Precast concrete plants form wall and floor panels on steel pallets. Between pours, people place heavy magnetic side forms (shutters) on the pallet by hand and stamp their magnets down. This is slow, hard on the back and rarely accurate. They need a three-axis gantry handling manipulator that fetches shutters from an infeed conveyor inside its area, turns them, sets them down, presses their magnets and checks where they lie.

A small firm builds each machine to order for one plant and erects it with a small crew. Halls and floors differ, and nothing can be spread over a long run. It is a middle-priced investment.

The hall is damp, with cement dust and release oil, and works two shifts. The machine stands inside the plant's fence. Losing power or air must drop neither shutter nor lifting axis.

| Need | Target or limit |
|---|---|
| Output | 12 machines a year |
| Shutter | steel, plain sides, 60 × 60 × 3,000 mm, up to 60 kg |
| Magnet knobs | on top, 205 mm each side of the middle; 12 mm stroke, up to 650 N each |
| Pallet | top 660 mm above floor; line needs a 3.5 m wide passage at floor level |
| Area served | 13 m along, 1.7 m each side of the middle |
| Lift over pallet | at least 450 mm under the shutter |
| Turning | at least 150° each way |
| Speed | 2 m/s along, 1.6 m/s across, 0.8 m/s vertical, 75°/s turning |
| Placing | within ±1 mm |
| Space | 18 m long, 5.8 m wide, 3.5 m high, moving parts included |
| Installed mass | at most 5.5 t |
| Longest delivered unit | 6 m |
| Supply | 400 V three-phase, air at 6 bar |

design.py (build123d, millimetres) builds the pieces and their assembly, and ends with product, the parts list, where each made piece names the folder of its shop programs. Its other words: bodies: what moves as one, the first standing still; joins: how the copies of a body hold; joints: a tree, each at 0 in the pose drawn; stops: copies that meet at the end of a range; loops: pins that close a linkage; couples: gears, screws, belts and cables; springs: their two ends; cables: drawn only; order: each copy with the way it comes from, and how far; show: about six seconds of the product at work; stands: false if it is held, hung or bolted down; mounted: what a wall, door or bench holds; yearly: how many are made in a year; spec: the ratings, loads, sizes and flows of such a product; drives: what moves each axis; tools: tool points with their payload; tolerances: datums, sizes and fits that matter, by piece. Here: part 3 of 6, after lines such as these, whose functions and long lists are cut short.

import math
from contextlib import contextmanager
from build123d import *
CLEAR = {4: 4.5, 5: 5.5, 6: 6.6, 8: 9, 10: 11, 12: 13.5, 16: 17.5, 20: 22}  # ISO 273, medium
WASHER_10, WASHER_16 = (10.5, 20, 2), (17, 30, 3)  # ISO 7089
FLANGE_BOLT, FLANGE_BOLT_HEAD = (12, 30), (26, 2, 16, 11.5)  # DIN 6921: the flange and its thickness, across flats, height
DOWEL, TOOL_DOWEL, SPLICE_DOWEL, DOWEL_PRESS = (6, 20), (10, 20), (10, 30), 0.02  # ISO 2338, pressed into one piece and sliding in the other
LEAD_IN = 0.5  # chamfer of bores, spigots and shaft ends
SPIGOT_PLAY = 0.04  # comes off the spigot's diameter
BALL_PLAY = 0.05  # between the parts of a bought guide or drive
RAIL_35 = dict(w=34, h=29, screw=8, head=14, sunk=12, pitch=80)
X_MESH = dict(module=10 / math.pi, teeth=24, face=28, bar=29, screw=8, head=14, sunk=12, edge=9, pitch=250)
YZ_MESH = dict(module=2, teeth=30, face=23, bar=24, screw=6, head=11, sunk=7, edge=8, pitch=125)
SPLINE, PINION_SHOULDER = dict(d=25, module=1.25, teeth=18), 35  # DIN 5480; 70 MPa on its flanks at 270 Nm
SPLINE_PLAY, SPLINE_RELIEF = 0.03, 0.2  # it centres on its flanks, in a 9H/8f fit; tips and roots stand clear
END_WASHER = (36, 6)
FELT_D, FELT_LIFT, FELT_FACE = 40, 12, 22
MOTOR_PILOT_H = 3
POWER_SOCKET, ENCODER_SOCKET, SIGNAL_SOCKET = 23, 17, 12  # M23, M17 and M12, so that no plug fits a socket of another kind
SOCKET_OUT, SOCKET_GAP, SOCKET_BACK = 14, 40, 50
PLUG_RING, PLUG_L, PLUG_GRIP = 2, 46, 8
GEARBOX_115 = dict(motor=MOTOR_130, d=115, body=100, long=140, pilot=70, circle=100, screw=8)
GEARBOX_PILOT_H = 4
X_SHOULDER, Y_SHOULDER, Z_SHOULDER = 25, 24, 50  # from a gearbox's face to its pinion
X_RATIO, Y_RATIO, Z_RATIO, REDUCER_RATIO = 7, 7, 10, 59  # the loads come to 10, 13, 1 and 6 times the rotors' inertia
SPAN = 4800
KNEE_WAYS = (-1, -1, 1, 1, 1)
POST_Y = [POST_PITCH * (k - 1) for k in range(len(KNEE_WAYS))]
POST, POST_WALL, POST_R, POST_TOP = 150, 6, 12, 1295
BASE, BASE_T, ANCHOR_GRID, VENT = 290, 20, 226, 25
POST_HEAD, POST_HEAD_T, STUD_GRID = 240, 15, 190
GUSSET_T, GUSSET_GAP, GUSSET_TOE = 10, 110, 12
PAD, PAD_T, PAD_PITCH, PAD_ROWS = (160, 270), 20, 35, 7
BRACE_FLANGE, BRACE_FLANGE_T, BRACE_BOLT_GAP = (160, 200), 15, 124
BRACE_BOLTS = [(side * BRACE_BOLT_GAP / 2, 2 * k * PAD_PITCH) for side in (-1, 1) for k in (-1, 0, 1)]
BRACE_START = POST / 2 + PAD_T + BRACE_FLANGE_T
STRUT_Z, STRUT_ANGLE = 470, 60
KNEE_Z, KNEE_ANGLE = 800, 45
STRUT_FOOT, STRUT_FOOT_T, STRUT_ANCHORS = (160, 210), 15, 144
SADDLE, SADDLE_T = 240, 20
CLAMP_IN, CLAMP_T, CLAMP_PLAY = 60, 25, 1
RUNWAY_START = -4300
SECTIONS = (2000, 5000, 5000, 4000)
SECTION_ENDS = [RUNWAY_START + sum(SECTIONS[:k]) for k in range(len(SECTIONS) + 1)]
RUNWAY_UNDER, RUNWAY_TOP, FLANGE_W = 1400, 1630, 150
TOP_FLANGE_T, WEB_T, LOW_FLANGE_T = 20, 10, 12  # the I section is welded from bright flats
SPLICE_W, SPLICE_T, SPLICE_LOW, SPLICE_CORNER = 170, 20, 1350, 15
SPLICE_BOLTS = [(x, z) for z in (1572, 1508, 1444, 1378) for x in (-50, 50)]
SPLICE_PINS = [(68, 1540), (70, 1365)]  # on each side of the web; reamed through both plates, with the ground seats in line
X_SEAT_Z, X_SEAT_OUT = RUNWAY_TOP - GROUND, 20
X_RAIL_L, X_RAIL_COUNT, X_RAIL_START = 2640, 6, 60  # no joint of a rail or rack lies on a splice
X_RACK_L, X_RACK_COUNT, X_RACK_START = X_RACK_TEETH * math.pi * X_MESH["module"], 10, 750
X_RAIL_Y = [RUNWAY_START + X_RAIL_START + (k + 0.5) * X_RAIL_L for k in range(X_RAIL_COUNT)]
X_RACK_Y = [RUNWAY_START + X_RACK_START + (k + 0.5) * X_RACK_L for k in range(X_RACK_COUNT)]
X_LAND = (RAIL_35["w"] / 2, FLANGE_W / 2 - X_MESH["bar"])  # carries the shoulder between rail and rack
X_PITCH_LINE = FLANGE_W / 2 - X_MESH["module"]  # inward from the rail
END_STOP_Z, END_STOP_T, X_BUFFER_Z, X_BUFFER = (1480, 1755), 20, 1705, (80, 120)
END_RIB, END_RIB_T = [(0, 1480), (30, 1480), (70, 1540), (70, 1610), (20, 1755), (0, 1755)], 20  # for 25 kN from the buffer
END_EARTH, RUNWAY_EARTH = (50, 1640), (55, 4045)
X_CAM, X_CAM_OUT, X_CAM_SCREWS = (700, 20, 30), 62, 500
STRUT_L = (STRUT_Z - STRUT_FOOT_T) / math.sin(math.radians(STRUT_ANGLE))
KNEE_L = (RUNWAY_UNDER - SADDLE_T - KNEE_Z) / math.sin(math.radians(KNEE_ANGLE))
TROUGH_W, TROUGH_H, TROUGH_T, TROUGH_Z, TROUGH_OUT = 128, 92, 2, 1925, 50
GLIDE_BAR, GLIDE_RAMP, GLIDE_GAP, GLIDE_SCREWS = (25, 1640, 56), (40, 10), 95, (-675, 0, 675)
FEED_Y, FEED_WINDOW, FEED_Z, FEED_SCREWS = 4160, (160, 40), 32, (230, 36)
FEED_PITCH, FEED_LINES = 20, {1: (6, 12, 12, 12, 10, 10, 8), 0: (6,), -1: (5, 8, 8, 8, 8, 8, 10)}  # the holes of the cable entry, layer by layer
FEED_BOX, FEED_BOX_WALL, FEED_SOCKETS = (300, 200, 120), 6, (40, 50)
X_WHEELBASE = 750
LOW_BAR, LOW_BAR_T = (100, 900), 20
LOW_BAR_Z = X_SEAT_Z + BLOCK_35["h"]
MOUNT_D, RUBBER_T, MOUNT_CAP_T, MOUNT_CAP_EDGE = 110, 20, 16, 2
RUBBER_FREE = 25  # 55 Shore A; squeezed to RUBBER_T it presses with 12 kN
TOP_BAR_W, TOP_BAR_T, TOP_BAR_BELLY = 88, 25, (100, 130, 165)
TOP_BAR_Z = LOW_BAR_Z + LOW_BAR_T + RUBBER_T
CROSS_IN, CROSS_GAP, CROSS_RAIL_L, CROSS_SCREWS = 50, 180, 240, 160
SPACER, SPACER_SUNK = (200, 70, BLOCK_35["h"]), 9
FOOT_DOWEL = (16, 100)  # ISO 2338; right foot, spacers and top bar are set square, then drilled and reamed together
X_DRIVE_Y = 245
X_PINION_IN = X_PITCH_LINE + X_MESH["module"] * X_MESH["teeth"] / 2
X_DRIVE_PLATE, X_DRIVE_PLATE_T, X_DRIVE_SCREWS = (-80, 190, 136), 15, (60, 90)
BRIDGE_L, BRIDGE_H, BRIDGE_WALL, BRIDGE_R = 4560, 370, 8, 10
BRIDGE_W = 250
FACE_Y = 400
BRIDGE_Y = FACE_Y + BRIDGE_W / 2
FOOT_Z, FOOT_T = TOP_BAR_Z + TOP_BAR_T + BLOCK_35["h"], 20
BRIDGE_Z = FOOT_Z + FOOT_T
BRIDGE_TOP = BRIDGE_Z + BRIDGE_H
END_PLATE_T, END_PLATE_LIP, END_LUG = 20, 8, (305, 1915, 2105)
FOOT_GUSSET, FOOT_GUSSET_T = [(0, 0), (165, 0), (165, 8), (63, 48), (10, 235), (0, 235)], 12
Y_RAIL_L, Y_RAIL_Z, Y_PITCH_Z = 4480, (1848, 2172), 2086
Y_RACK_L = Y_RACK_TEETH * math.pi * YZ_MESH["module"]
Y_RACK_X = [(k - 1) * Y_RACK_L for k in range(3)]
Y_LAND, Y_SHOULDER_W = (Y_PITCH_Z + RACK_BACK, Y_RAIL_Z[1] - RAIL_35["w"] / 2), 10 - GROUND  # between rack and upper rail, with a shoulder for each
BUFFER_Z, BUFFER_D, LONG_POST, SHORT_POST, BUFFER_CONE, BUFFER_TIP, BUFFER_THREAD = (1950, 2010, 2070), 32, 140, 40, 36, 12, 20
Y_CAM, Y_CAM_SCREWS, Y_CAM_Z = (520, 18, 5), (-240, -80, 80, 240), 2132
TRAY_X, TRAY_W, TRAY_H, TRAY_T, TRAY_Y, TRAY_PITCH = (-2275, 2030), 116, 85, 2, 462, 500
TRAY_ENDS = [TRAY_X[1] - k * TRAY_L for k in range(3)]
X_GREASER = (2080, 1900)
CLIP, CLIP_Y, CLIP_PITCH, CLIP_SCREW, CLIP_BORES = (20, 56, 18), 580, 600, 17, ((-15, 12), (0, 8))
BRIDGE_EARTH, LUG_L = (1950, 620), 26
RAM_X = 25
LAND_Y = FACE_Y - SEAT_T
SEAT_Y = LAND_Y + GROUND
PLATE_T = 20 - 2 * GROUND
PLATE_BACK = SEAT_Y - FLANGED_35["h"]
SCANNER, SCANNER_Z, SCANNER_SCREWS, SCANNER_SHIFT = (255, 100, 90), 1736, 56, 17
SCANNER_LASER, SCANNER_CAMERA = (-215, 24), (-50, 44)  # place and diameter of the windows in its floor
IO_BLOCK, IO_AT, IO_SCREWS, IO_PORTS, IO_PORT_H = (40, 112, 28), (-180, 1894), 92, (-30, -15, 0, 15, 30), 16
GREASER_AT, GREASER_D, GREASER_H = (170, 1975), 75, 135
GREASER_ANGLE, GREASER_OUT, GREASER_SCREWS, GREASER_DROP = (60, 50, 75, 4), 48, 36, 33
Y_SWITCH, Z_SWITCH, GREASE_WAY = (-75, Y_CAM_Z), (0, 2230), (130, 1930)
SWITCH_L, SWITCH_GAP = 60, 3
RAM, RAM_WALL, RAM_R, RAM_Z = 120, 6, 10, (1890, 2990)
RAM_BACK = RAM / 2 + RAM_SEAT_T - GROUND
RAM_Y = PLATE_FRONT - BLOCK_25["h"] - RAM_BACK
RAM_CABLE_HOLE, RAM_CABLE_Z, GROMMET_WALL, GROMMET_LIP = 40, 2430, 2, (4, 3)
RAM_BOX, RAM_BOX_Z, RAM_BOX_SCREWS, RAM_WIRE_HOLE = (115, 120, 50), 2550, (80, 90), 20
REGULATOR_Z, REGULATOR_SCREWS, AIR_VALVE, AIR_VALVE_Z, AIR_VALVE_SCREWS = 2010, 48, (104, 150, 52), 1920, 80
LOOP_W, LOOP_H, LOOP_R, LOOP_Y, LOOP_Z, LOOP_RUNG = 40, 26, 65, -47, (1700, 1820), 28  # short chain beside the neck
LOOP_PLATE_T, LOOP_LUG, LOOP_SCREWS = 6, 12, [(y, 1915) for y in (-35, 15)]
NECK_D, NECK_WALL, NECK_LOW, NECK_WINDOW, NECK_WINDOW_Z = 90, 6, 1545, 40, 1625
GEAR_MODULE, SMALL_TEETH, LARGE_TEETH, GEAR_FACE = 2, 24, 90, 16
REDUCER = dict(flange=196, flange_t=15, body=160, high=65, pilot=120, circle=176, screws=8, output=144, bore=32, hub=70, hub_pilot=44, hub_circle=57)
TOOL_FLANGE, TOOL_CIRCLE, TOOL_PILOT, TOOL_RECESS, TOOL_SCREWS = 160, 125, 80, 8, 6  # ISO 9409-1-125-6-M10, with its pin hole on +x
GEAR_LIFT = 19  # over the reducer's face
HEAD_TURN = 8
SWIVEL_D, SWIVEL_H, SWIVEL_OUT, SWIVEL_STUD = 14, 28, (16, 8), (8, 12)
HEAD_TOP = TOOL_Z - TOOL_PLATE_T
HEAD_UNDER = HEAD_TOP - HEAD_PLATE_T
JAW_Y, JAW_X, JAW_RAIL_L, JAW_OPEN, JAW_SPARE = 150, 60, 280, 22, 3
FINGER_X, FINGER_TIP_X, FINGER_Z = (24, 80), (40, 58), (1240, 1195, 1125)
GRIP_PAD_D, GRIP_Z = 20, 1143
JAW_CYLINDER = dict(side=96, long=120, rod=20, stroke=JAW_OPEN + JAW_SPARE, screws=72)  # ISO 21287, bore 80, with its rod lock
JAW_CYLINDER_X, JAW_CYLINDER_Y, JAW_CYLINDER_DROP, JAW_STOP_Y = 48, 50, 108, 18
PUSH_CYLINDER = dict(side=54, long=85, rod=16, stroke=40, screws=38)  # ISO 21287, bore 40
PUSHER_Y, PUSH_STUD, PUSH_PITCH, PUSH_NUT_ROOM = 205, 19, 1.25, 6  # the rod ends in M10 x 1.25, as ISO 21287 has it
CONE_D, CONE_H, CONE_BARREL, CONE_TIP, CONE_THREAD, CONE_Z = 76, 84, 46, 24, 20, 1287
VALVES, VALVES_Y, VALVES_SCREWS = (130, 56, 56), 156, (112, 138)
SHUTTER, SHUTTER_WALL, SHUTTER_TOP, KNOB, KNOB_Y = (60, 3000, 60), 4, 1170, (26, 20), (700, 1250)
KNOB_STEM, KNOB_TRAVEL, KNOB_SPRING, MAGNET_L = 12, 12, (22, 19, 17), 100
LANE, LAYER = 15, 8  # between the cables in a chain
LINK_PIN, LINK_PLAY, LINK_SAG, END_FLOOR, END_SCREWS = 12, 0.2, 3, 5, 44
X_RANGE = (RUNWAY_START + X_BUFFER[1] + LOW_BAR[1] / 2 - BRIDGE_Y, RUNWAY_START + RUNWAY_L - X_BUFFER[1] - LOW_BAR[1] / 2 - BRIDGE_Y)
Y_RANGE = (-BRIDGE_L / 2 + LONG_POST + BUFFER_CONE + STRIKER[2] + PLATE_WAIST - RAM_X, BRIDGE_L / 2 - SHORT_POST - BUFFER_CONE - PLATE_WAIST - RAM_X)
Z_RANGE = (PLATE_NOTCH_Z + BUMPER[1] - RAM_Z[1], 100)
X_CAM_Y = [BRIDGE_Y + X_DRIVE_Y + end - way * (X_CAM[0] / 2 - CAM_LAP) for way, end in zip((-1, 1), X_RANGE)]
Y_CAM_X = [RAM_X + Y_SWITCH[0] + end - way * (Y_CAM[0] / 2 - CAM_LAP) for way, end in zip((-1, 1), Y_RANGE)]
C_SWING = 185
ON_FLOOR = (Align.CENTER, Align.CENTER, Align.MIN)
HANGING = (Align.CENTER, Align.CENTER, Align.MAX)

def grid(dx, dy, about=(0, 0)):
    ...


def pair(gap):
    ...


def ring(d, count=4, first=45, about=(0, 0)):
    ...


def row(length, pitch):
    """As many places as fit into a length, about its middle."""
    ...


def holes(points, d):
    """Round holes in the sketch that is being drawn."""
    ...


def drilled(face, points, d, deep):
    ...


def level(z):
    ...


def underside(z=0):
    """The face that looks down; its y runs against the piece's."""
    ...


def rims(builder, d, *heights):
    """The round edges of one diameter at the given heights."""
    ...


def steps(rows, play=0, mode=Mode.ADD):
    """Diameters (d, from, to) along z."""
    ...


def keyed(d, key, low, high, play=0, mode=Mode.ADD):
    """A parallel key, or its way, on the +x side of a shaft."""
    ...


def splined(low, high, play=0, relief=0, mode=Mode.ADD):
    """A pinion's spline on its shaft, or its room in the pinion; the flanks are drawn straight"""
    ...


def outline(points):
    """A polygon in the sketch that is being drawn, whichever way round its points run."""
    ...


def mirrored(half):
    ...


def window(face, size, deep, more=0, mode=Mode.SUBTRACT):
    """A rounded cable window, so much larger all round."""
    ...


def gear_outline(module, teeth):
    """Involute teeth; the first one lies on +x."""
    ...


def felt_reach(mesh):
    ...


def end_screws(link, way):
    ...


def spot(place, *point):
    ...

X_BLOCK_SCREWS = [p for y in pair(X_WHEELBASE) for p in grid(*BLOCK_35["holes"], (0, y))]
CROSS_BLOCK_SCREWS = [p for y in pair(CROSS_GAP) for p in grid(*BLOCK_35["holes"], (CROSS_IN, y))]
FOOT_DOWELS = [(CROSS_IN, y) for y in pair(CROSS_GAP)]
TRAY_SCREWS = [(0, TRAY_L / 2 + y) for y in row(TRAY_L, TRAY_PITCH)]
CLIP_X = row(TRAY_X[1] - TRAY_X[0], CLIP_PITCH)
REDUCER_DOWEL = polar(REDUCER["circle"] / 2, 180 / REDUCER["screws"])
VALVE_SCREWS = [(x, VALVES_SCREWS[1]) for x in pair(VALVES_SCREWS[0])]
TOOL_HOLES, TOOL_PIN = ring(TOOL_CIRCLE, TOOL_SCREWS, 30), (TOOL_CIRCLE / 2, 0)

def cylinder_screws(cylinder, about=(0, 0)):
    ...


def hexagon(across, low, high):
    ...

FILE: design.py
def make_pinion(mesh):
    with BuildPart() as pinion:
        extrude(gear_outline(mesh["module"], mesh["teeth"]), amount=mesh["face"], dir=(0, 0, 1))
        splined(0, mesh["face"], SPLINE_PLAY, SPLINE_RELIEF, Mode.SUBTRACT)
    return pinion.part


def make_felt_wheel():
    """On its hollow M8 axle, with the grease port in the collar."""
    with BuildPart() as wheel:
        steps([(8, -10, 0), (FELT_D, FELT_LIFT, FELT_LIFT + FELT_FACE)])
        hexagon(17, 0, FELT_LIFT)
    return wheel.part


def make_greaser():
    """A cartridge with its drive cap, standing on its outlet nipple."""
    with BuildPart() as greaser:
        with BuildSketch(Plane.XZ):
            r = GREASER_D / 2
            outline([(0, -16), (6, -16), (6, 0), (12, 0), (12, 10), (r - 4, 26), (r - 4, 62), (r, 62), (r, GREASER_H - 6), (r - 6, GREASER_H), (0, GREASER_H)])
        revolve(axis=Axis.Z)
    return greaser.part


def make_runway_buffer():
    """Cellular polyurethane between a studded base and a steel cap."""
    d, h = X_BUFFER
    with BuildPart() as buffer:
        steps([(d, 0, 4), (d - 4, 4, h - 6), (d, h - 6, h), (12, -18, 0)])
    return buffer.part


def make_buffer(d, h, stud, tip=None):
    with BuildPart() as buffer:
        if tip:
            Cone(d / 2, tip / 2, h, align=ON_FLOOR)
        else:
            Cylinder(d / 2, h, align=ON_FLOOR)
            fillet(rims(buffer, d, h), d / 10)
        steps([(stud, -1.5 * stud, 0)])
    return buffer.part


# ================================================================ bought: motors and gearboxes
def rotor_steps(motor):
    """Shaft, magnets, brake disc and encoder."""
    frame, long = motor["frame"], motor["long"]
    return [(motor["shaft"], -motor["out"], long - 12), (0.5 * frame, 0.12 * long, 0.56 * long), (0.62 * frame, 0.68 * long, 0.72 * long), (0.4 * frame, long - 20, long - 12)]


def sockets(motor):
    """Power and encoder socket, on the +y side."""
    return [Pos(x, motor["frame"] / 2 + SOCKET_OUT, motor["long"] - SOCKET_BACK) * Rot(-90, 0, 0) for x in pair(SOCKET_GAP)]


def make_motor_case(motor):
    frame, long, flange = motor["frame"], motor["long"], motor["flange"]
    with BuildPart() as case:
        with BuildSketch():
            RectangleRounded(frame, frame, 0.07 * frame)
            holes(ring(motor["circle"]), CLEAR[motor["screw"]])
        extrude(amount=flange)
        with BuildSketch(level(flange)) as stator:
            Rectangle(frame, frame)
            chamfer(stator.vertices(), 0.3 * frame)
        extrude(amount=long - flange - 30)
        steps([(0.9 * frame, long - 30, long), (motor["pilot"] - SPIGOT_PLAY, -MOTOR_PILOT_H, 0)])
        chamfer(rims(case, 0.9 * frame, long), 5)
        chamfer(rims(case, motor["pilot"] - SPIGOT_PLAY, -MOTOR_PILOT_H), LEAD_IN)
        for socket, d in zip(sockets(motor), (POWER_SOCKET, ENCODER_SOCKET)):
            with Locations(socket):
                Cylinder(d / 2, SOCKET_OUT + 0.2 * frame, align=HANGING)
        steps(rotor_steps(motor), BALL_PLAY, Mode.SUBTRACT)
    return case.part


def make_motor_rotor(motor):
    with BuildPart() as rotor:
        steps(rotor_steps(motor))
        chamfer(rims(rotor, motor["shaft"], -motor["out"]), LEAD_IN)
        keyed(motor["shaft"], motor["key"], 2 - motor["out"], -8)
    return rotor.part


def make_plug(d):
    """A keyed plug with its knurled ring; the socket's end lies on z = 0."""
    with BuildPart() as plug:
        steps([(d + 2 * PLUG_RING, -PLUG_GRIP, 8), (d, 8, PLUG_L - PLUG_GRIP - 10)])
        hexagon(d - 4, PLUG_L - PLUG_GRIP - 10, PLUG_L - PLUG_GRIP)
        steps([(d, -PLUG_GRIP, 0)], mode=Mode.SUBTRACT)
    return plug.part


def hub_start(gearbox):
    return gearbox["long"] - gearbox["motor"]["out"] - 5


def carrier_steps(gearbox, shoulder):
    return [(PINION_SHOULDER, -shoulder, 0.4 * hub_start(gearbox)), (0.68 * gearbox["d"], 0.4 * hub_start(gearbox), hub_start(gearbox) - 3)]


def sun_steps(gearbox):
    return [(0.2 * gearbox["d"], 0.55 * hub_start(gearbox), hub_start(gearbox)), (0.45 * gearbox["d"], hub_start(gearbox), gearbox["long"] - 8)]


def make_gearbox_case(gearbox):
    """Its mounting face lies on z = 0, the motor's above."""
    motor, long = gearbox["motor"], gearbox["long"]
    with BuildPart() as case:
        steps([(gearbox["d"], 0, gearbox["body"]), (gearbox["pilot"] - SPIGOT_PLAY, -GEARBOX_PILOT_H, 0)])
        chamfer(rims(case, gearbox["pilot"] - SPIGOT_PLAY, -GEARBOX_PILOT_H), LEAD_IN)
        with BuildSketch(level(gearbox["body"])):
            RectangleRounded(motor["frame"], motor["frame"], 0.07 * motor["frame"])
        extrude(amount=long - gearbox["body"])
        steps(carrier_steps(gearbox, 10) + sun_steps(gearbox), BALL_PLAY, Mode.SUBTRACT)
        drilled(level(long), [(0, 0)], motor["pilot"], MOTOR_PILOT_H + 1)
        drilled(level(long), [(0, 0)], 0.36 * gearbox["d"], 10)
        drilled(level(long), ring(motor["circle"]), motor["screw"], 16)
        drilled(underside(), ring(gearbox["circle"]), gearbox["screw"], 2 * gearbox["screw"] + 2)
    return case.part


def make_gearbox_output(gearbox, mesh, shoulder):
    """Planet carrier and splined shaft; the pinion's shoulder stands so far before the mounting face."""
    end = 1 - shoulder - mesh["face"]
    with BuildPart() as output:
        steps(carrier_steps(gearbox, shoulder))
        splined(end + 2, -shoulder)
        steps([(SPLINE["d"] - 3 * SPLINE["module"], end, end + 2)])
        chamfer(rims(output, SPLINE["d"] - 3 * SPLINE["module"], end), LEAD_IN)
        steps(sun_steps(gearbox), 1, Mode.SUBTRACT)
        drilled(underside(end), [(0, 0)], 8, 19)
    return output.part


def make_gearbox_input(gearbox):
    """Sun gear and the hub for the motor's shaft."""
    motor = gearbox["motor"]
    with BuildPart() as sun:
        steps(sun_steps(gearbox))
        drilled(level(gearbox["long"]), [(0, 0)], motor["shaft"], motor["out"] + 1)
        keyed(motor["shaft"], motor["key"], gearbox["long"] - motor["out"], gearbox["long"], BALL_PLAY, Mode.SUBTRACT)
    return sun.part


# The reducer's mounting face lies on z = 0. Its output runs in a pair of angular contact bearings, behind a lip seal.
REDUCER_OUTPUT = [(REDUCER["output"], -REDUCER["high"], -10), (REDUCER["output"] + 8, -42, -20)]
REDUCER_INPUT = [(REDUCER["hub"], -40, GEAR_LIFT), (REDUCER["hub"] + 16, -8, -2)]


def make_reducer_case():
    with BuildPart() as case:
        steps([(REDUCER["flange"], -REDUCER["flange_t"], 0), (REDUCER["body"], 8 - REDUCER["high"], 0), (REDUCER["pilot"] - SPIGOT_PLAY, 0, 5)])
        chamfer(rims(case, REDUCER["pilot"] - SPIGOT_PLAY, 5), LEAD_IN)
        steps(REDUCER_OUTPUT + REDUCER_INPUT, BALL_PLAY, Mode.SUBTRACT)
        drilled(level(0), ring(REDUCER["circle"], REDUCER["screws"], 0), CLEAR[8], REDUCER["flange_t"])
        drilled(level(0), [REDUCER_DOWEL], DOWEL[0] - DOWEL_PRESS, REDUCER["flange_t"])
    return case.part


def make_reducer_output():
    face = -REDUCER["high"]
    with BuildPart() as output:
        steps(REDUCER_OUTPUT + [(TOOL_FLANGE, face, face + 7)])
        drilled(underside(face), [(0, 0)], TOOL_PILOT, TOOL_RECESS)
        chamfer(rims(output, TOOL_PILOT, face), LEAD_IN)
        drilled(underside(face), [TOOL_PIN], TOOL_DOWEL[0], TOOL_DOWEL[1] / 2 + 2)
        steps(REDUCER_INPUT, 1, Mode.SUBTRACT)
        Hole(REDUCER["bore"] / 2)
        drilled(underside(face), TOOL_HOLES, 10, 18)
    return output.part


def make_reducer_input():
    top = GEAR_LIFT + GEAR_FACE / 2
    with BuildPart() as hub:
        steps(REDUCER_INPUT + [(REDUCER["hub_pilot"] - SPIGOT_PLAY, GEAR_LIFT, top)])
        chamfer(rims(hub, REDUCER["hub_pilot"] - SPIGOT_PLAY, top), LEAD_IN)
        Hole(REDUCER["bore"] / 2)
        drilled(level(GEAR_LIFT), ring(REDUCER["hub_circle"]), 5, 12)
    return hub.part


# ================================================================ bought: air cylinders
PISTON_T, PISTON_BACK, HOSE = 10, 18, 6


def air_ports(cylinder):
    """One at each end of the bore, on the -x side."""
    return [Pos(-cylinder["side"] / 2, 0, PISTON_BACK + z) * Rot(0, -90, 0) for z in (1, PISTON_T + cylinder["stroke"] - 1)]


def cylinder_body(cylinder):
    """Its back lies on z = 0 and the rod comes out on top."""
    side, long = cylinder["side"], cylinder["long"]
    with BuildPart() as body:
        with BuildSketch():
            RectangleRounded(side, side, 5)
        extrude(amount=long)
        steps([(0.6 * side + 2 * BALL_PLAY, PISTON_BACK, PISTON_BACK + PISTON_T + cylinder["stroke"]), (cylinder["rod"] + 2 * BALL_PLAY, PISTON_BACK, long)], mode=Mode.SUBTRACT)
        for port in air_ports(cylinder):
            drilled(Plane(port), [(0, 0)], HOSE, side / 4)
    return body.part


def make_jaw_cylinder():
    with BuildPart() as body:
        add(cylinder_body(JAW_CYLINDER))
        drilled(level(JAW_CYLINDER["long"]), cylinder_screws(JAW_CYLINDER), 10, 20)
    return body.part


def make_push_cylinder():
    with BuildPart() as body:
        add(cylinder_body(PUSH_CYLINDER))
        drilled(level(PUSH_CYLINDER["long"]), cylinder_screws(PUSH_CYLINDER), CLEAR[5], PUSH_CYLINDER["long"])
    return body.part


JAW_ROD_END = JAW_CYLINDER["long"] + FINGER_X[1] - JAW_CYLINDER_X
PUSH_ROD_END = HEAD_UNDER - CONE_Z - PUSH_NUT_ROOM


def make_jaw_rod():
    piston = PISTON_BACK + JAW_SPARE
    with BuildPart() as rod:
        steps([(0.6 * JAW_CYLINDER["side"], piston, piston + PISTON_T), (JAW_CYLINDER["rod"], piston, JAW_ROD_END)])
        drilled(level(JAW_ROD_END), [(0, 0)], 12, 20)
    return rod.part


def make_push_rod():
    with BuildPart() as rod:
        steps([(0.6 * PUSH_CYLINDER["side"], PISTON_BACK, PISTON_BACK + PISTON_T), (PUSH_CYLINDER["rod"], PISTON_BACK, PUSH_ROD_END),
               (10, PUSH_ROD_END, PUSH_ROD_END + PUSH_STUD)])
    return rod.part


GRIP_PAD_H = FINGER_TIP_X[0] - SHUTTER[0] / 2


def make_grip_pad():
    with BuildPart() as pad:
        Cylinder(GRIP_PAD_D / 2, GRIP_PAD_H, align=ON_FLOOR)
        chamfer(rims(pad, GRIP_PAD_D, GRIP_PAD_H), 1)
        Hole(6 / 2)
    return pad.part


# ================================================================ bought: boxes, valves and sensors; all stand on z = 0
FEED_BOTTOM = Plane((0, FEED_Z + 20 - FEED_BOX[1], FEED_BOX[2] / 2), x_dir=(1, 0, 0), z_dir=(0, -1, 0))
FEED_EARTH, EARTH_STUD = (-115, -90), (16, 5, 14)
FEED_PORTS = [(x, y) for y in pair(FEED_SOCKETS[1]) for x in row(7 * FEED_SOCKETS[0], FEED_SOCKETS[0])]


def make_feed_box():
    w, h, deep = FEED_BOX
    with BuildPart() as box:
        with BuildSketch():
            with Locations((0, FEED_Z + 20 - h / 2)):
                RectangleRounded(w, h, 10)
        extrude(amount=deep)
        with Locations((0, FEED_Z + 20 - h / 2, deep / 2)):
            Box(*[size - 2 * FEED_BOX_WALL for size in FEED_BOX], mode=Mode.SUBTRACT)
        window(level(FEED_BOX_WALL), FEED_WINDOW, FEED_BOX_WALL)
        drilled(level(FEED_BOX_WALL), grid(*FEED_SCREWS) + [FEED_EARTH], 6, FEED_BOX_WALL)
        drilled(FEED_BOTTOM, FEED_PORTS, 20, FEED_BOX_WALL)
        drilled(level(deep), [(0, 0)], 22, FEED_BOX_WALL)
    return box.part


def make_panel_socket(d):
    with BuildPart() as socket:
        steps([(20, -FEED_BOX_WALL - 4, 0), (d, 5, 24)])
        hexagon(25, 0, 5)
        drilled(level(24), [(0, 0)], d - 4, 12)
    return socket.part


def make_earth_stud():
    """Goes through the feed box's wall, with a terminal inside."""
    inside, collar, outside = EARTH_STUD
    with BuildPart() as stud:
        steps([(6, -inside, collar + outside)])
        hexagon(13, 0, collar)
    return stud.part


def make_cable_entry():
    """Split rubber inserts that fill the feed box's window, and seal and grip each line"""
    wall, lip = TROUGH_T + FEED_BOX_WALL, GROMMET_LIP[1]
    with BuildPart() as entry:
        window(level(0), FEED_WINDOW, wall + 1, mode=Mode.ADD)
        window(level(lip), FEED_WINDOW, lip, GROMMET_LIP[0], Mode.ADD)
        window(level(-wall), FEED_WINDOW, 1, 0.5, Mode.ADD)
        for layer, sizes in FEED_LINES.items():
            for column, d in enumerate(sizes, -3):
                drilled(level(lip), [(column * FEED_PITCH, -layer * LAYER)], d, lip + wall + 1)
    return entry.part

def make_swivel():
    """A rotary elbow: the hose from the ram goes into its top, on the C axis, and stays untwisted."""
    (out, out_z), (stud, stud_l) = SWIVEL_OUT, SWIVEL_STUD
    with BuildPart() as swivel:
        steps([(SWIVEL_D, 0, SWIVEL_H), (stud, -stud_l, 0)])
        with Locations(Plane.YZ * Pos(0, out_z)):
            Cylinder(SWIVEL_D / 2 - 1, out, align=HANGING)
    return swivel.part


def make_stop_button():
    with BuildPart() as button:
        steps([(22, -30, 0), (30, 0, 14), (40, 14, 28)])
        fillet(rims(button, 40, 28), 6)
    return button.part


TERMINALS_Y = 34


def make_grommet(hole):
    """An open rubber bush for the ram's wall."""
    with BuildPart() as bush:
        steps([(hole, -RAM_WALL - 1, 0), (hole + 2 * GROMMET_LIP[0], 0, GROMMET_LIP[1]), (hole + 1, -RAM_WALL - 1, -RAM_WALL)])
        Hole(hole / 2 - GROMMET_WALL)
    return bush.part


def make_window_grommet(size, wall):
    """The same for a cable window."""
    with BuildPart() as bush:
        window(level(0), size, wall + 1, mode=Mode.ADD)
        window(level(GROMMET_LIP[1]), size, GROMMET_LIP[1], GROMMET_LIP[0], Mode.ADD)
        window(level(-wall), size, 1, 0.5, Mode.ADD)
        window(level(GROMMET_LIP[1]), size, GROMMET_LIP[1] + wall + 1, -GROMMET_WALL)
    return bush.part


def make_neck_grommet():
    """The same, as it lies in the neck's round wall; the neck's axis is z."""
    outside, inside = NECK_D / 2, NECK_D / 2 - NECK_WALL
    rings = ((NECK_WINDOW, inside - 1, outside), (NECK_WINDOW + 2 * GROMMET_LIP[0], outside, outside + GROMMET_LIP[1]), (NECK_WINDOW + 1, inside - 1, inside))
    with BuildPart() as bush:
        for d, near, far in rings:
            with BuildPart():
                Cylinder(far, 2 * d)
                Hole(near)
                with Locations(Plane.YZ):
                    Cylinder(d / 2, NECK_D, align=HANGING, mode=Mode.INTERSECT)
        drilled(Plane.YZ, [(0, 0)], NECK_WINDOW - 2 * GROMMET_WALL, NECK_D)
    return bush.part


def make_cable_clamp():
    """Holds the left drive's two cables, which run along x."""
    with BuildPart() as clamp:
        Box(*CLIP, align=ON_FLOOR)
        for y, d in CLIP_BORES:
            drilled(Plane.YZ.offset(CLIP[0] / 2), [(y, CLIP[2] / 2)], d, CLIP[0])
        drilled(level(CLIP[2]), [(0, CLIP_SCREW)], CLEAR[6], CLIP[2])
    return clamp.part


def make_earth_lug():
    """A ring lug with its toothed washer; the barrel points along x."""
    with BuildPart() as lug:
        with BuildSketch():
            Circle(7)
            Rectangle(LUG_L, 8, align=(Align.MIN, Align.CENTER))
            holes([(0, 0)], CLEAR[6])
        extrude(amount=2)
        with Locations(Plane.YZ.offset(LUG_L) * Pos(0, 4.5)):
            Cylinder(4.5, 14, align=HANGING)
    return lug.part


def make_ram_box():
    """Its screws pass through the corners of lid and floor; a terminal strip stands inside."""
    w, h, deep = RAM_BOX
    with BuildPart() as box:
        with BuildSketch():
            RectangleRounded(w, h, 6)
        extrude(amount=deep)
        chamfer(box.edges().group_by(Axis.Z)[-1], 2)
        with Locations((0, 0, deep / 2)):
            Box(RAM_BOX_SCREWS[0] - 16, h - 8, deep - 8, mode=Mode.SUBTRACT)
        drilled(level(deep), grid(*RAM_BOX_SCREWS), CLEAR[5], deep)
        drilled(level(deep), grid(*RAM_BOX_SCREWS), 10, deep - 10)
        drilled(underside(), [(0, 0)], RAM_WIRE_HOLE + 2 * GROMMET_LIP[0] + 2, 4)
        with Locations((0, TERMINALS_Y, 4)):
            Box(RAM_BOX_SCREWS[0] - 24, 16, 30, align=(Align.CENTER, Align.MIN, Align.MIN))
        with Locations(Pos(-w / 2, -h / 4, deep / 2) * Rot(0, -90, 0)):
            Cylinder(10, 18, align=ON_FLOOR)
    return box.part


def make_regulator():
    """Body, knob and gauge on a flat foot."""
    with BuildPart() as unit:
        with BuildSketch():
            RectangleRounded(REGULATOR_SCREWS + 14, 24, 4)
            holes([(x, 0) for x in pair(REGULATOR_SCREWS)], CLEAR[5])
        extrude(amount=10)
        with Locations((0, -14, 0)):
            Box(36, 52, 36, align=ON_FLOOR)
        with Locations(Pos(0, 12, 18) * Rot(-90, 0, 0)):
            Cylinder(14, 24, align=ON_FLOOR)
        with Locations((0, -14, 36)):
            Cylinder(18, 12, align=ON_FLOOR)
    return unit.part


def make_air_valve():
    """Soft-start valve with its coil and pressure switch, hanging from its two screws."""
    w, h, deep = AIR_VALVE
    with BuildPart() as unit:
        with BuildSketch():
            RectangleRounded(w, 24, 4)
            holes([(x, 0) for x in pair(AIR_VALVE_SCREWS)], CLEAR[5])
        extrude(amount=10)
        with Locations((0, -40, 0)):
            Box(60, 70, deep, align=ON_FLOOR)
        with Locations((18, 45 - h, 0)):
            Box(64, 62, deep + 8, align=ON_FLOOR)
        with Locations((18, 45 - h, deep + 8)):
            Cylinder(22, 10, align=ON_FLOOR)
        with Locations((0, -35, deep)):
            Box(30, 36, 22, align=ON_FLOOR)
    return unit.part


def make_valve_terminal():
    """Four valves with check valves and a bus node on a common rail."""
    w, deep, h = VALVES
    with BuildPart() as unit:
        with BuildSketch():
            RectangleRounded(w, deep, 3)
            holes([(x, y - VALVES_Y) for x, y in VALVE_SCREWS], CLEAR[5])
        extrude(amount=15)
        with Locations(*[(x, 0, 15) for x in row(95, 19)]):
            Box(17, deep, h - 15, align=ON_FLOOR)
    return unit.part


def make_io_block():
    with BuildPart() as unit:
        with BuildSketch():
            RectangleRounded(*IO_BLOCK[:2], 6)
            holes([(0, y) for y in pair(IO_SCREWS)], CLEAR[5])
        extrude(amount=IO_BLOCK[2])
        with Locations(*[(0, y, IO_BLOCK[2]) for y in IO_PORTS]):
            Cylinder(6.5, IO_PORT_H, align=ON_FLOOR)
    return unit.part


def make_scanner():
    """Lies along -x from the arm. Laser and camera look down on the pallet; the panel in its front is a display."""
    long, h, deep = SCANNER
    with BuildPart() as unit:
        Box(long, h, deep, align=(Align.MAX, Align.CENTER, Align.CENTER))
        chamfer(unit.edges().filter_by(Axis.X), 4)
        with Locations((-58, 0, deep / 2)):
            Box(100, 56, 20, align=HANGING, mode=Mode.SUBTRACT)
        for x, d in (SCANNER_LASER, SCANNER_CAMERA):
            drilled(Plane.XZ.offset(h / 2), [(x, 0)], d, 6)
        with Locations(*[(x - long + 30, y, deep / 2) for x, y in grid(20, 50)]):
            Cylinder(4, 2, align=ON_FLOOR)
        with Locations((-long / 2, h / 2, 0)):
            Box(70, 30, 50, align=(Align.CENTER, Align.MIN, Align.CENTER))
        drilled(Plane.YZ, [(y, -SCANNER_SHIFT) for y in pair(SCANNER_SCREWS)], 6, 14)
    return unit.part


def make_switch():
    """An M12 barrel sensor; its face lies on z = 0."""
    with BuildPart() as switch:
        Cylinder(12 / 2, SWITCH_L, align=ON_FLOOR)
    return switch.part


# ================================================================ bought: energy chains; x runs along a link, +z toward the bend's centre
def cheeks(link, inner, pins, to=None):
    """A pair of inner cheeks with pins, or outer cheeks with eyes; a chain's end has one pin, and runs on to x = to."""
    t, h = link["cheek"], link["h"]
    out, far = link["w"] / 2 - (t + LINK_PLAY if inner else 0), to or pins[1]
    for side in (-1, 1):
        with BuildSketch(Plane.XZ.offset(side * out), mode=Mode.PRIVATE) as cheek:
            with Locations(*[(x, 0) for x in pins]):
                Circle(h / 2)
            with Locations((far / 2, 0)):
                Rectangle(abs(far), h)
            if not inner:
                holes([(x, 0) for x in pins], LINK_PIN + LINK_PLAY)
        extrude(cheek.sketch, amount=-side * t)
        if inner:
            with Locations(*[Pos(x, side * out, 0) * Rot(-90 * side, 0, 0) for x in pins]):
                Cylinder(LINK_PIN / 2, t + LINK_PLAY, align=ON_FLOOR)
    return 2 * out


def make_link(link, inner):
    """Inner and outer links take turns."""
    with BuildPart() as body:
        width = cheeks(link, inner, (0, link["pitch"]))
        with Locations(*[(link["pitch"] / 2, 0, z) for z in pair(link["h"] - 11)]):
            Box(link["bar"], width, 3)
    return body.part


def make_chain_end(link, way, inner):
    """The fixed end (way -1) has its floor outside, the moving end (1) inside."""
    h = link["h"]
    floor = h / 2 + (link["lift"] if way > 0 else 0)
    thick = END_FLOOR + floor - h / 2
    with BuildPart() as end:
        width = cheeks(link, inner, (0,), way * link["end"])
        with Locations((way * (link["end"] - 15), 0, way * (floor - thick / 2))):
            Box(30, width, thick)
        drilled(level(h), end_screws(link, way), CLEAR[6], 2 * h)
    return end.part


def make_glide_bar():
    """Carries the X chain's upper run once it has left the lower one; it lies along y."""
    (w, long, h), (run, drop) = GLIDE_BAR, GLIDE_RAMP
    with BuildPart() as bar:
        with BuildSketch(Plane.YZ):
            outline(mirrored([(long / 2, 0), (long / 2, h - drop), (long / 2 - run, h)]))
        extrude(amount=w / 2, both=True)
        drilled(underside(), [(0, y) for y in GLIDE_SCREWS], 6, 16)
    return bar.part


def make_neck_chain():
    """The short chain that keeps the C motor's cables in their loop; it lies on its side on z = 0."""
    run = LOOP_Z[1] - LOOP_Z[0]
    rungs = [Pos(x, -y) for x in pair(2 * LOOP_R) for y in range(0, run, LOOP_RUNG)]
    rungs += [Rot(0, 0, a) * Pos(LOOP_R, 0) for a in range(25, 170, 26)]
    with BuildPart() as chain:
        for z in (0, LOOP_W - 3):
            with BuildSketch(level(z)):
                with BuildLine():
                    Line((LOOP_R, -run), (LOOP_R, 0))
                    CenterArc((0, 0), LOOP_R, 0, 180)
                    Line((-LOOP_R, 0), (-LOOP_R, -run))
                    offset(amount=LOOP_H / 2, kind=Kind.INTERSECTION)
                make_face()
            extrude(amount=3, dir=(0, 0, 1))
        with Locations(*[rung * Pos(x, 0) for rung in rungs for x in pair(LOOP_H - 4)]):
            Box(2, 12, LOOP_W, align=ON_FLOOR)
        with Locations(*[(x, -run - LOOP_LUG) for x in pair(2 * LOOP_R)]):
            Box(LOOP_H, 2 * LOOP_LUG, 3, align=ON_FLOOR)
        drilled(level(LOOP_W), [(x, -run - LOOP_LUG) for x in pair(2 * LOOP_R)], CLEAR[5], LOOP_W)
    return chain.part


def make_shutter():
    """The work: a steel channel with its magnets' knobs on top. Only the two under the pushers move"""
    w, long, h = SHUTTER
    with BuildPart() as shutter:
        Box(w, long, h, align=HANGING)
        with Locations((0, 0, -SHUTTER_WALL)):
            Box(w - 2 * SHUTTER_WALL, long, h, align=HANGING, mode=Mode.SUBTRACT)
        with Locations(*[(0, side * y, 0) for y in KNOB_Y for side in (-1, 1)]):
            Cylinder(KNOB[0] / 2, KNOB[1], align=ON_FLOOR)
        drilled(level(0), [(0, y) for y in pair(2 * PUSHER_Y)], KNOB_STEM + 2 * BALL_PLAY, SHUTTER_WALL)
    return shutter.part


def make_magnet():
    """Pressed down by its knob, it lands on the pallet."""
    w, _, h = SHUTTER
    with BuildPart() as magnet:
        steps([(KNOB_STEM, -SHUTTER_WALL, KNOB_TRAVEL), (KNOB_SPRING[1] - 1, KNOB_TRAVEL, KNOB[1]), (KNOB[0], KNOB_SPRING[2], KNOB[1])])
        with Locations((0, 0, -SHUTTER_WALL)):
            Box(w - 2 * SHUTTER_WALL - 2 * BALL_PLAY, MAGNET_L, h - SHUTTER_WALL - KNOB_TRAVEL, align=HANGING)
    return magnet.part


def make_magnet_spring():
    d, bore, length = KNOB_SPRING
    with BuildPart() as spring:
        Cylinder(d / 2, length, align=ON_FLOOR)
        Hole(bore / 2)
    return spring.part


# ================================================================ where each copy sits, in the order of assembly
FRONT, BACK, FLIP = Rot(90, 0, 0), Rot(-90, 0, 0), Rot(180, 0, 0)  # the piece's z toward the viewer, away, and down
RIGHT = Plane.YZ.location
LEFT = Rot(0, 0, 180) * RIGHT
UP, DOWN, ALONG_X, AGAINST_X, ALONG_Y, AGAINST_Y = (0, 0, 1), (0, 0, -1), (1, 0, 0), (-1, 0, 0), (0, 1, 0), (0, -1, 0)

places, bodies, joins, order, joints, couples = {}, {"frame": []}, [], [], [], []
benches = [order]


def numbers(vector):
    return [round(v, 6) + 0.0 for v in vector]


def heading(place, way=UP):
    """A direction of the piece, in the machine's axes."""
    return numbers(spot(place, *way) - place.position)


def listed(name, place, body):
    places.setdefault(name, []).append(place)
    copy = f"{name}-{len(places[name])}"
    bodies.setdefault(body, []).append(copy)
    return copy


def put(name, spots, body="frame", way=UP, travel=100):
    """Adds copies and their step; they come from the piece's own direction way."""
    copies, by_way = [], {}
    for place in spots if isinstance(spots, list) else [spots]:
        copies.append(listed(name, place, body))
        by_way.setdefault(tuple(heading(place, way)), []).append(copies[-1])
    benches[-1] += [{"put": names, "from": list(direction), "travel": travel} for direction, names in by_way.items()]
    return copies


def put_unit(parts, direction, travel):
    """The parts of one bought unit go in together."""
    copies = [listed(*part) for part in parts]
    benches[-1].append({"put": copies, "from": direction, "travel": travel})
    return copies


def screws(name, place, points, z=0, body="frame"):
    length = int(name.rpartition("x")[2])
    return put(name, [place * Pos(*p, z) for p in points], body, travel=length + 10)


def astride(name, place, points, z=0, body="frame", travel=None, turn=Pos(), aside=((300, 0),)):
    """Pieces on both sides of a web or post: one side, then the other. They are brought in from aside (x outward, y)."""
    copies = []
    for side in (-1, 1):
        copies += put(name, [place * Pos(*p, z) * turn for p in points if p[0] * side > 0], body, travel=travel or int(name.rpartition("x")[2]) + 10)
        if aside:
            lead_in(*[heading(place, (side * x, y, 0)) for x, y in aside])
    return copies


def lead_in(*moves):
    """Adds straight moves, from the place outward, to the last step."""
    step = benches[-1][-1]
    step["path"] = [numbers(Vector(step.pop("from")) * step.pop("travel")), *moves]


def mount(name, place, screw, points, z, body, way=UP, travel=100):
    """A piece and the screws that hold it."""
    copies = put(name, place, body, way, travel)
    screws(screw, place, points, z, body)
    return copies


def hinge(name, on, moves, place, way=UP, **more):
    joints.append({"name": name, "type": "hinge", "on": on, "moves": moves, "at": numbers(place.position), "axis": heading(place, way), **more})


def slide(name, on, moves, place, way, reach, **more):
    joints.append({"name": name, "type": "slide", "on": on, "moves": moves, "at": numbers(place.position), "axis": heading(place, way), "range": list(reach), **more})


def join(kind, copies, *others):
    joins.extend([copy, other, kind] for copy in copies for other in others)


@contextmanager
def bench(name, direction, travel):
    """What is built aside, and comes in as one."""
    benches.append([])
    yield
    order.append({"group": name, "steps": benches.pop()})
    benches[-1].append({"put": ["@" + name], "from": list(direction), "travel": travel})


def runway_at(side, y):
    """On a runway's middle plane at floor level; x runs inward."""
    return Pos(side * SPAN / 2, y, 0) * Rot(0, 0, 90 + 90 * side)


SIDES = {-1: "left", 1: "right"}
QUARTERS = [Rot(0, 0, a) for a in (0, 90, 180, 270)]
HALVES = QUARTERS[::2]
STUDS = grid(STUD_GRID, STUD_GRID)
RAM_AT = Pos(RAM_X, RAM_Y, 0)

slide("X", "frame", "bridge", Pos(0, BRIDGE_Y, RUNWAY_TOP), ALONG_Y, X_RANGE)
slide("Y", "bridge", "carriage", Pos(RAM_X, SEAT_Y, sum(Y_RAIL_Z) / 2), ALONG_X, Y_RANGE)
slide("Z", "carriage", "ram", RAM_AT * Pos(0, RAM_BACK, Z_SWITCH[1]), UP, Z_RANGE)
hinge("C", "ram", "head", RAM_AT * Pos(0, 0, HEAD_TOP), range=[-C_SWING - HEAD_TURN, C_SWING - HEAD_TURN])


def clamps(name, at):
    put(name, [at * half * Pos(0, 0, RUNWAY_UNDER) * FLIP for half in HALVES], way=ALONG_X, travel=40)


def brace(name, face, z, tube, angle, end, end_place):
    """A mitred tube between its flange and its end plate, bolted to a post's pad."""
    flange_at = face * Pos(POST / 2 + PAD_T, 0, z) * RIGHT
    with bench(name, heading(face, ALONG_X), 60):
        flange = put("Brace flange", flange_at)
        pipe = put(tube, face * Pos(BRACE_START, 0, z) * Rot(0, angle, 0) * FRONT, way=ALONG_X)
        join("weld", pipe, *flange, *put(end, end_place, way=DOWN if angle > 0 else UP))
    astride("Flange bolt", flange_at, BRACE_BOLTS, BRACE_FLANGE_T, travel=FLANGE_BOLT[1] + 10)


# Posts, each with its floor brace; all welds are MAG fillets
anchored = []
for side, hand in SIDES.items():
    for k, y in enumerate(POST_Y, 1):
        post = runway_at(side, y)
        with bench(f"{hand} post {k}", UP, 100):
            base = put("Base plate", post)
            tube = put("Post tube", post * Pos(0, 0, BASE_T))
            head = put("Post head", post * Pos(0, 0, POST_TOP))
            join("weld", tube, *base, *head)
            ribs = [(post * quarter * Pos(POST / 2, y, 0)) for quarter in QUARTERS for y in pair(GUSSET_GAP)]
            join("weld", put("Base gusset", [rib * Pos(0, GUSSET_T / 2, BASE_T) * FRONT for rib in ribs], way=ALONG_X), *tube, *base)
            join("weld", put("Head gusset", [rib * Pos(0, -GUSSET_T / 2, POST_TOP) * BACK for rib in ribs], way=ALONG_X), *tube, *head)
            pads = [post * QUARTERS[q] * Pos(POST / 2, 0, z) * RIGHT for q, z in ((0, STRUT_Z), (1, KNEE_Z), (3, KNEE_Z))]
            join("weld", put("Brace pad", pads), *tube)
        anchored += base + astride("Anchor", post, grid(ANCHOR_GRID, ANCHOR_GRID), BASE_T, travel=40)
        foot = post * Pos(BRACE_START + STRUT_L * math.cos(math.radians(STRUT_ANGLE)), 0, 0)
        brace(f"{hand} floor brace {k}", post, STRUT_Z, "Strut tube", STRUT_ANGLE, "Strut foot", foot)
        anchored += put("Anchor", [foot * Pos(0, y, STRUT_FOOT_T) for y in pair(STRUT_ANCHORS)], travel=40)

# Runway sections are welded, take their saddles and levelling bolts on trestles, and are lowered onto the posts.
# The knee braces are tightened once the runway is level.
TOP_FLANGES = {-1: ("Left front", "Middle", "Far middle", "Left rear"), 1: ("Front", "Middle", "Far middle", "Rear")}
for side, hand in SIDES.items():
    splice_plates = []
    for k, (kind, start, length) in enumerate(zip(("Front", "Middle", "Middle", "Rear"), SECTION_ENDS, SECTIONS), 1):
        mid, posts = runway_at(side, start + length / 2), [runway_at(side, y) for y in POST_Y if start < y < start + length]
        with bench(f"{hand} runway section {k}", UP, 320):
            low = put(f"{kind} low flange", mid * Pos(0, 0, RUNWAY_UNDER))
            web = put(f"{kind} web", mid * Pos(0, 0, RUNWAY_UNDER + LOW_FLANGE_T))
            top = put(f"{TOP_FLANGES[side][k - 1]} top flange", mid * Pos(0, 0, RUNWAY_TOP - TOP_FLANGE_T))
            join("weld", web, *low, *top)
            join("weld", put(f"{kind} shoulder", mid * Pos(sum(X_LAND) / 2, 0, RUNWAY_TOP)), *top)
            for half in HALVES:
                at = mid * half * Pos(0, SPLICE_T - length / 2, RUNWAY_UNDER) * FRONT
                splice_plates.append((put("Splice plate", at), at))
                join("weld", splice_plates[-1][0], *low, *web, *top)
            for post in posts:
                put("Saddle", post * Pos(0, 0, RUNWAY_UNDER - SADDLE_T), way=DOWN)
                clamps("Clamp bar", post)
                screws("Bolt M16x160", post, STUDS, RUNWAY_UNDER + CLAMP_T)
                put("Nut M16", [post * Pos(*p, POST_TOP + POST_HEAD_T) for p in STUDS], way=DOWN, travel=60)
        for post in posts:
            astride("Nut M16", post, STUDS, POST_TOP, travel=40, turn=FLIP)
        if k > 1:
            splice = Pos(side * SPAN / 2, start, 0) * FRONT
            for plate, at in splice_plates:
                if abs(at.position.Y - start) < 2 * SPLICE_T:
                    pins = [at * Pos(x, z - RUNWAY_UNDER, SPLICE_T - SPLICE_DOWEL[1] / 2) for x, z in SPLICE_PINS]
                    join("press", put("Splice dowel", pins, travel=50), *plate)
            astride("Bolt M16x60", splice, SPLICE_BOLTS, -SPLICE_T, turn=FLIP)
            astride("Splice washer", splice, SPLICE_BOLTS, SPLICE_T, travel=30)
            astride("Nut M16", splice, SPLICE_BOLTS, SPLICE_T + WASHER_16[2], travel=30)
    for k, (y, way) in enumerate(zip(POST_Y, KNEE_WAYS), 1):
        face, reach = Pos(side * SPAN / 2, y, 0) * Rot(0, 0, 90 * way), BRACE_START + KNEE_L * math.cos(math.radians(KNEE_ANGLE))
        brace(f"{hand} knee brace {k}", face, KNEE_Z, "Knee tube", -KNEE_ANGLE, "Knee head", face * Pos(reach, 0, RUNWAY_UNDER - SADDLE_T))
        clamps("Clamp bar", runway_at(side, y + way * reach))
        screws("Bolt M16x45", runway_at(side, y + way * reach), STUDS, RUNWAY_UNDER + CLAMP_T)


def lay_rail(name, place, rail, length, screw, body="frame"):
    put(name, place, body)
    screws(screw, place, [(x, 0) for x in row(length, rail["pitch"])], rail["h"] - rail["sunk"], body)


def lay_rack(name, place, mesh, length, screw, body="frame"):
    back = mesh["module"] - mesh["bar"] + mesh["edge"]
    rack = put(name, place, body)
    screws(screw, place, [(x, back) for x in row(length, mesh["pitch"])], mesh["bar"] - mesh["sunk"], body)
    return rack[0], place


# Rails, racks, blocks and end stops. On their bare seats, rails and racks also carry the earth across the splices
x_racks = {}
for side in SIDES:
    for y in X_RAIL_Y:
        lay_rail("X rail", runway_at(side, y) * Pos(0, 0, X_SEAT_Z) * Rot(0, 0, 90), RAIL_35, X_RAIL_L, "Screw M8x30")
    for y in X_RACK_Y:
        at = runway_at(side, y) * Pos(X_PITCH_LINE, 0, X_SEAT_Z) * Rot(0, 0, -90)
        rack = lay_rack("X rack", at, X_MESH, X_RACK_L, "Screw M8x30")
        if abs(at.position.Y - BRIDGE_Y - X_DRIVE_Y) < X_RACK_L / 2:
            x_racks[side] = rack
    for y in pair(X_WHEELBASE)[::-1]:
        put("X block", Pos(side * SPAN / 2, BRIDGE_Y + y, X_SEAT_Z) * Rot(0, 0, 90), "bridge", AGAINST_X, BRIDGE_Y + y - RUNWAY_START + 100)
    for y, half in zip((SECTION_ENDS[0], SECTION_ENDS[-1]), HALVES):
        end = Pos(side * SPAN / 2, y, 0) * half
        with bench(f"{SIDES[side]} end stop at {y}", heading(end, AGAINST_Y), 100):
            plate = put("End stop", end * Pos(0, 0, RUNWAY_UNDER) * FRONT)
            join("weld", put("End stop rib", end * Pos(END_RIB_T / 2, -END_STOP_T, RUNWAY_UNDER) * LEFT, way=ALONG_X), *plate)
        screws("Screw M8x12", end * FRONT, [END_EARTH], END_STOP_T)
        screws("Bolt M16x60", end * FRONT, SPLICE_BOLTS[:4], END_STOP_T)
        astride("Nut M16", end * FRONT, SPLICE_BOLTS[:4], -SPLICE_T, travel=30, turn=FLIP)
        put("Runway buffer", end * Pos(0, 0, X_BUFFER_Z) * BACK, travel=30)
for y in X_CAM_Y:
    mount("Runway cam", Pos(SPAN / 2 + X_CAM_OUT, y, RUNWAY_TOP) * QUARTERS[1], "Sunk screw M6x40", [(x, 0) for x in pair(X_CAM_SCREWS)], X_CAM[2], "frame")


def servo_drive(label, kind, face, gearbox, mesh, shoulder, plate_t, rack, body, axis, travel_way, ratio):
    """Gearbox, pinion and motor on a drive plate; face is the gearbox's place, travel_way how the pinion runs along its rack."""
    motor, r = gearbox["motor"], mesh["module"] * mesh["teeth"] / 2
    rack_copy, rack_at = rack
    along = (rack_at.inverse() * face).position.X
    turned = Plane(face.position, x_dir=heading(rack_at * Rot(0, 0, -90 - math.degrees(along / r)), ALONG_X), z_dir=heading(face)).location
    pinion, rotor = f"{label} pinion", f"{label} rotor"
    parts = [(f"{kind} gearbox", face, body), (f"{kind} gearbox output", turned, pinion), (f"{kind} gearbox input", face, rotor)]
    _, output, sun = put_unit(parts, heading(face), gearbox["body"] + 60)
    screws(f"Sunk screw M{gearbox['screw']}x{2 * plate_t // 5 * 5}", face * FLIP, ring(gearbox["circle"]), plate_t, body)
    tip = turned * Pos(0, 0, -shoulder - mesh["face"])
    wheel = put(f"{kind} pinion", tip, pinion, DOWN, 40)
    put("End washer", tip * FLIP, pinion, travel=20)
    screws("Sunk screw M8x20", tip * FLIP, [(0, 0)], END_WASHER[1], pinion)
    at = face * Pos(0, 0, gearbox["long"])
    motors[label] = put_unit([(f"Motor {motor['frame']}", at, body), (f"Motor {motor['frame']} rotor", at, rotor)], heading(face), 70)
    screws("Screw M8x25", at, ring(motor["circle"]), motor["flange"], body)
    for name in (pinion, rotor):
        hinge(name, body, name, face)
    sense = Vector(heading(rack_at, ALONG_Y)).cross(Vector(travel_way)).dot(Vector(heading(face)))
    couples.append({"follows": pinion, "drive": axis, "ratio": sense * math.degrees(1 / r), "between": [*wheel, rack_copy], "unit": True})
    couples.append({"follows": rotor, "drive": pinion, "ratio": ratio, "between": [sun, output], "unit": True})
    motor_sockets[label] = [at * socket for socket in sockets(motor)]


def switch(face, seat, way, body, name="Limit switch"):
    """A barrel sensor, locked by a nut that seats so far up its thread; returns its cable's end."""
    put(name, face, body, travel=SWITCH_L + 30)
    put("Lock nut", face * Pos(0, 0, seat) * (Rot(0, 0, 30) if way == UP else FLIP), body, travel=50)
    return face * Pos(0, 0, SWITCH_L)


def earth(place, fastener, body):
    """A lug on a screw or stud of its own, on metal that is left bare; returns where its wire leaves."""
    put("Earth lug", place, body, travel=20)
    put(fastener, place * Pos(0, 0, 2), body, travel=20)
    return place * Pos(LUG_L, 0, 4.5) * RIGHT


def greaser(angle, body):
    put("Greaser angle", angle, body, AGAINST_Y, 40)
    screws("Screw M6x12", angle * Pos(0, -GREASER_ANGLE[3], 0) * FRONT, [(x, GREASER_DROP) for x in pair(GREASER_SCREWS)], 0, body)
    put("Greaser", angle * Pos(0, -GREASER_OUT, 0) * FLIP, body, travel=25)
    put("Nut M12", angle * Pos(0, -GREASER_OUT, GREASER_ANGLE[3]), body, travel=20)
    return spot(angle, 0, -GREASER_OUT, 16)


# End carriages: the low bar with its drive, then sleeves and lower pads. The backlash is set by spanner, between the bars
CARS = {side: runway_at(side, BRIDGE_Y) for side in SIDES}
MOUNTS = [car * Pos(0, y, 0) for car in CARS.values() for y in pair(X_WHEELBASE)]
motors, motor_sockets, felts, switches, earths = {}, {}, {}, {}, {}
RUBBER_SUNK = Pos(0, 0, (RUBBER_T - RUBBER_FREE) / 2)
for side, car in CARS.items():
    label, plate = f"{SIDES[side]} X", car * Pos(0, -side * X_DRIVE_Y, LOW_BAR_Z - X_DRIVE_PLATE_T)
    with bench(f"{SIDES[side]} end carriage", UP, 120):
        put("Low bar", car * Pos(0, 0, LOW_BAR_Z), "bridge")
        put("X drive plate", plate, "bridge", DOWN)
        put("Washer", [plate * Pos(*p, X_DRIVE_PLATE_T + LOW_BAR_T) for p in grid(*X_DRIVE_SCREWS)], "bridge", travel=10)
        screws("Bolt M10x35", plate, grid(*X_DRIVE_SCREWS), X_DRIVE_PLATE_T + LOW_BAR_T + WASHER_10[2], "bridge")
        face = Pos(spot(plate, X_PINION_IN, 0, X_DRIVE_PLATE_T))
        servo_drive(label, "X", face, GEARBOX_115, X_MESH, X_SHOULDER, X_DRIVE_PLATE_T, x_racks[side], "bridge", "X", ALONG_Y, X_RATIO)
        felts[label] = plate * Pos(X_PINION_IN + felt_reach(X_MESH), 0, 0) * FLIP
        put("Felt wheel", felts[label], "bridge", travel=50)
        if side > 0:
            switches["X"] = switch(plate * Pos(-X_CAM_OUT, 0, RUNWAY_TOP + X_CAM[2] + SWITCH_GAP - plate.position.Z), LOW_BAR_Z - RUNWAY_TOP - X_CAM[2] - SWITCH_GAP, UP, "bridge")
    screws("Sunk screw M8x30", car, X_BLOCK_SCREWS, LOW_BAR_Z + LOW_BAR_T, "bridge")
put("Mount sleeve", [at * Pos(0, 0, LOW_BAR_Z + LOW_BAR_T) for at in MOUNTS], "bridge")
put("Rubber pad", [at * RUBBER_SUNK * Pos(0, 0, LOW_BAR_Z + LOW_BAR_T) for at in MOUNTS], "bridge")

# The bridge is welded, takes its rails, rack, buffers and top bars on trestles, and is lowered onto the sleeves
with bench("bridge", UP, 700):
    tube = put("Bridge tube", Pos(0, BRIDGE_Y, BRIDGE_Z), "bridge")
    for side, car in CARS.items():
        plate = put("End plate", Pos(side * (BRIDGE_L + END_PLATE_T) / 2 - END_PLATE_T / 2, BRIDGE_Y, BRIDGE_Z) * RIGHT, "bridge", (0, 0, side))
        foot = put("Bridge foot", car * Pos(0, 0, FOOT_Z), "bridge", DOWN)
        ribs = [car * Pos((SPAN - BRIDGE_L) / 2 - END_PLATE_T, y - FOOT_GUSSET_T / 2, BRIDGE_Z) * HALVES[1] * FRONT for y in pair(BRIDGE_W - FOOT_GUSSET_T)]
        join("weld", plate + foot, *tube)
        join("weld", plate, *foot)
        join("weld", put("Foot gusset", ribs, "bridge", ALONG_X), *plate, *foot)
    for name, z in zip(("Low seat", "Top seat"), Y_RAIL_Z):
        join("weld", put(name, Pos(0, FACE_Y, z) * FRONT, "bridge"), *tube)
    shoulders = [Pos(0, LAND_Y, z) * FRONT * half for z, half in zip(Y_LAND, HALVES[::-1])]
    join("weld", put("Bridge shoulder", shoulders, "bridge"), "Top seat-1")
    for z in Y_RAIL_Z:  # the upper rail lies on its shoulder; the lower one is tightened as a gauge runs along both
        lay_rail("Y rail", Pos(0, SEAT_Y, z) * FRONT, RAIL_35, Y_RAIL_L, "Screw M8x30", "bridge")
    y_racks = [lay_rack("Y rack", Pos(x, SEAT_Y, Y_PITCH_Z) * FRONT * HALVES[1], YZ_MESH, Y_RACK_L, "Screw M6x25", "bridge") for x in Y_RACK_X]
    for x in Y_CAM_X:
        mount("Bridge cam", Pos(x, LAND_Y, Y_CAM_Z) * FRONT, "Sunk screw M4x12", [(x, 0) for x in Y_CAM_SCREWS], Y_CAM[2], "bridge")
    cones = {}
    for side, name, length, inward in ((-1, "Long buffer post", LONG_POST, RIGHT), (1, "Short buffer post", SHORT_POST, LEFT)):
        posts = [Pos(side * BRIDGE_L / 2, PLATE_BACK - PLATE_T / 2, z) * inward for z in BUFFER_Z]
        put(name, posts, "bridge")
        put("Screw M10x35", [at * FLIP * Pos(0, 0, END_PLATE_T) for at in posts], "bridge", travel=45)
        cones[side] = put("Buffer cone", [at * Pos(0, 0, length) for at in posts], "bridge", travel=30)
    # The left foot floats on two short guides, by the millimetre or two that the runways are out of parallel; it has no joint
    for y in pair(CROSS_GAP):
        guide = CARS[-1] * Pos(CROSS_IN, y, FOOT_Z) * FLIP
        put_unit([("Cross rail", guide, "bridge"), ("Cross block", guide, "bridge")], list(DOWN), 80)
        screws("Screw M8x30", guide, [(x, 0) for x in pair(CROSS_SCREWS)], RAIL_35["h"] - RAIL_35["sunk"], "bridge")
        spacer = CARS[1] * Pos(CROSS_IN, y, FOOT_Z) * FLIP
        put("Foot spacer", spacer, "bridge")
        screws("Screw M8x60", spacer, [(x, 0) for x in pair(CROSS_SCREWS)], SPACER[2] - SPACER_SUNK, "bridge")
    for car in CARS.values():
        bar = put("Top bar", car * Pos(0, 0, TOP_BAR_Z), "bridge", DOWN)
        screws("Screw M8x35", car * FLIP, CROSS_BLOCK_SCREWS, -TOP_BAR_Z, "bridge")
        join("press", put("Mount bush", [car * Pos(0, y, TOP_BAR_Z) for y in pair(X_WHEELBASE)], "bridge", travel=40), *bar)
    join("press", put("Foot dowel", [CARS[1] * Pos(*p, TOP_BAR_Z) for p in FOOT_DOWELS], "bridge", travel=FOOT_DOWEL[1] + 10), "Top bar-2")
    for name, x in zip(("Tray", "Middle tray", "Tray"), TRAY_ENDS):
        mount(name, Pos(x, TRAY_Y, BRIDGE_TOP) * QUARTERS[1], "Button screw M6x10", TRAY_SCREWS, TRAY_T, "bridge")
    for x in CLIP_X:
        mount("Cable clamp", Pos(x, CLIP_Y, BRIDGE_TOP), "Screw M6x25", [(0, CLIP_SCREW)], CLIP[2], "bridge", travel=30)
    earths["bridge"] = earth(Pos(*BRIDGE_EARTH, BRIDGE_TOP), "Button screw M6x10", "bridge")
    outlets = {f"{hand} X": greaser(Pos(side * X_GREASER[0], FACE_Y + BRIDGE_W, X_GREASER[1]) * FLIP, "bridge") for side, hand in SIDES.items()}

put("Rubber pad", [at * RUBBER_SUNK * Pos(0, 0, TOP_BAR_Z + TOP_BAR_T) for at in MOUNTS], "bridge", travel=40)
put("Mount cap", [at * Pos(0, 0, TOP_BAR_Z + TOP_BAR_T + RUBBER_T) for at in MOUNTS], "bridge", travel=40)
put("Sunk screw M12x40", [at * Pos(0, 0, TOP_BAR_Z + TOP_BAR_T + RUBBER_T + MOUNT_CAP_T) for at in MOUNTS], "bridge", travel=50)


def behind(points):
    """Places on a front face, as seen from the back."""
    return [(x, -z) for x, z in points]


# The carriage is built with its drives and the ram, and offered to its blocks from the front
PLATE = Pos(RAM_X, PLATE_BACK, 0) * FRONT
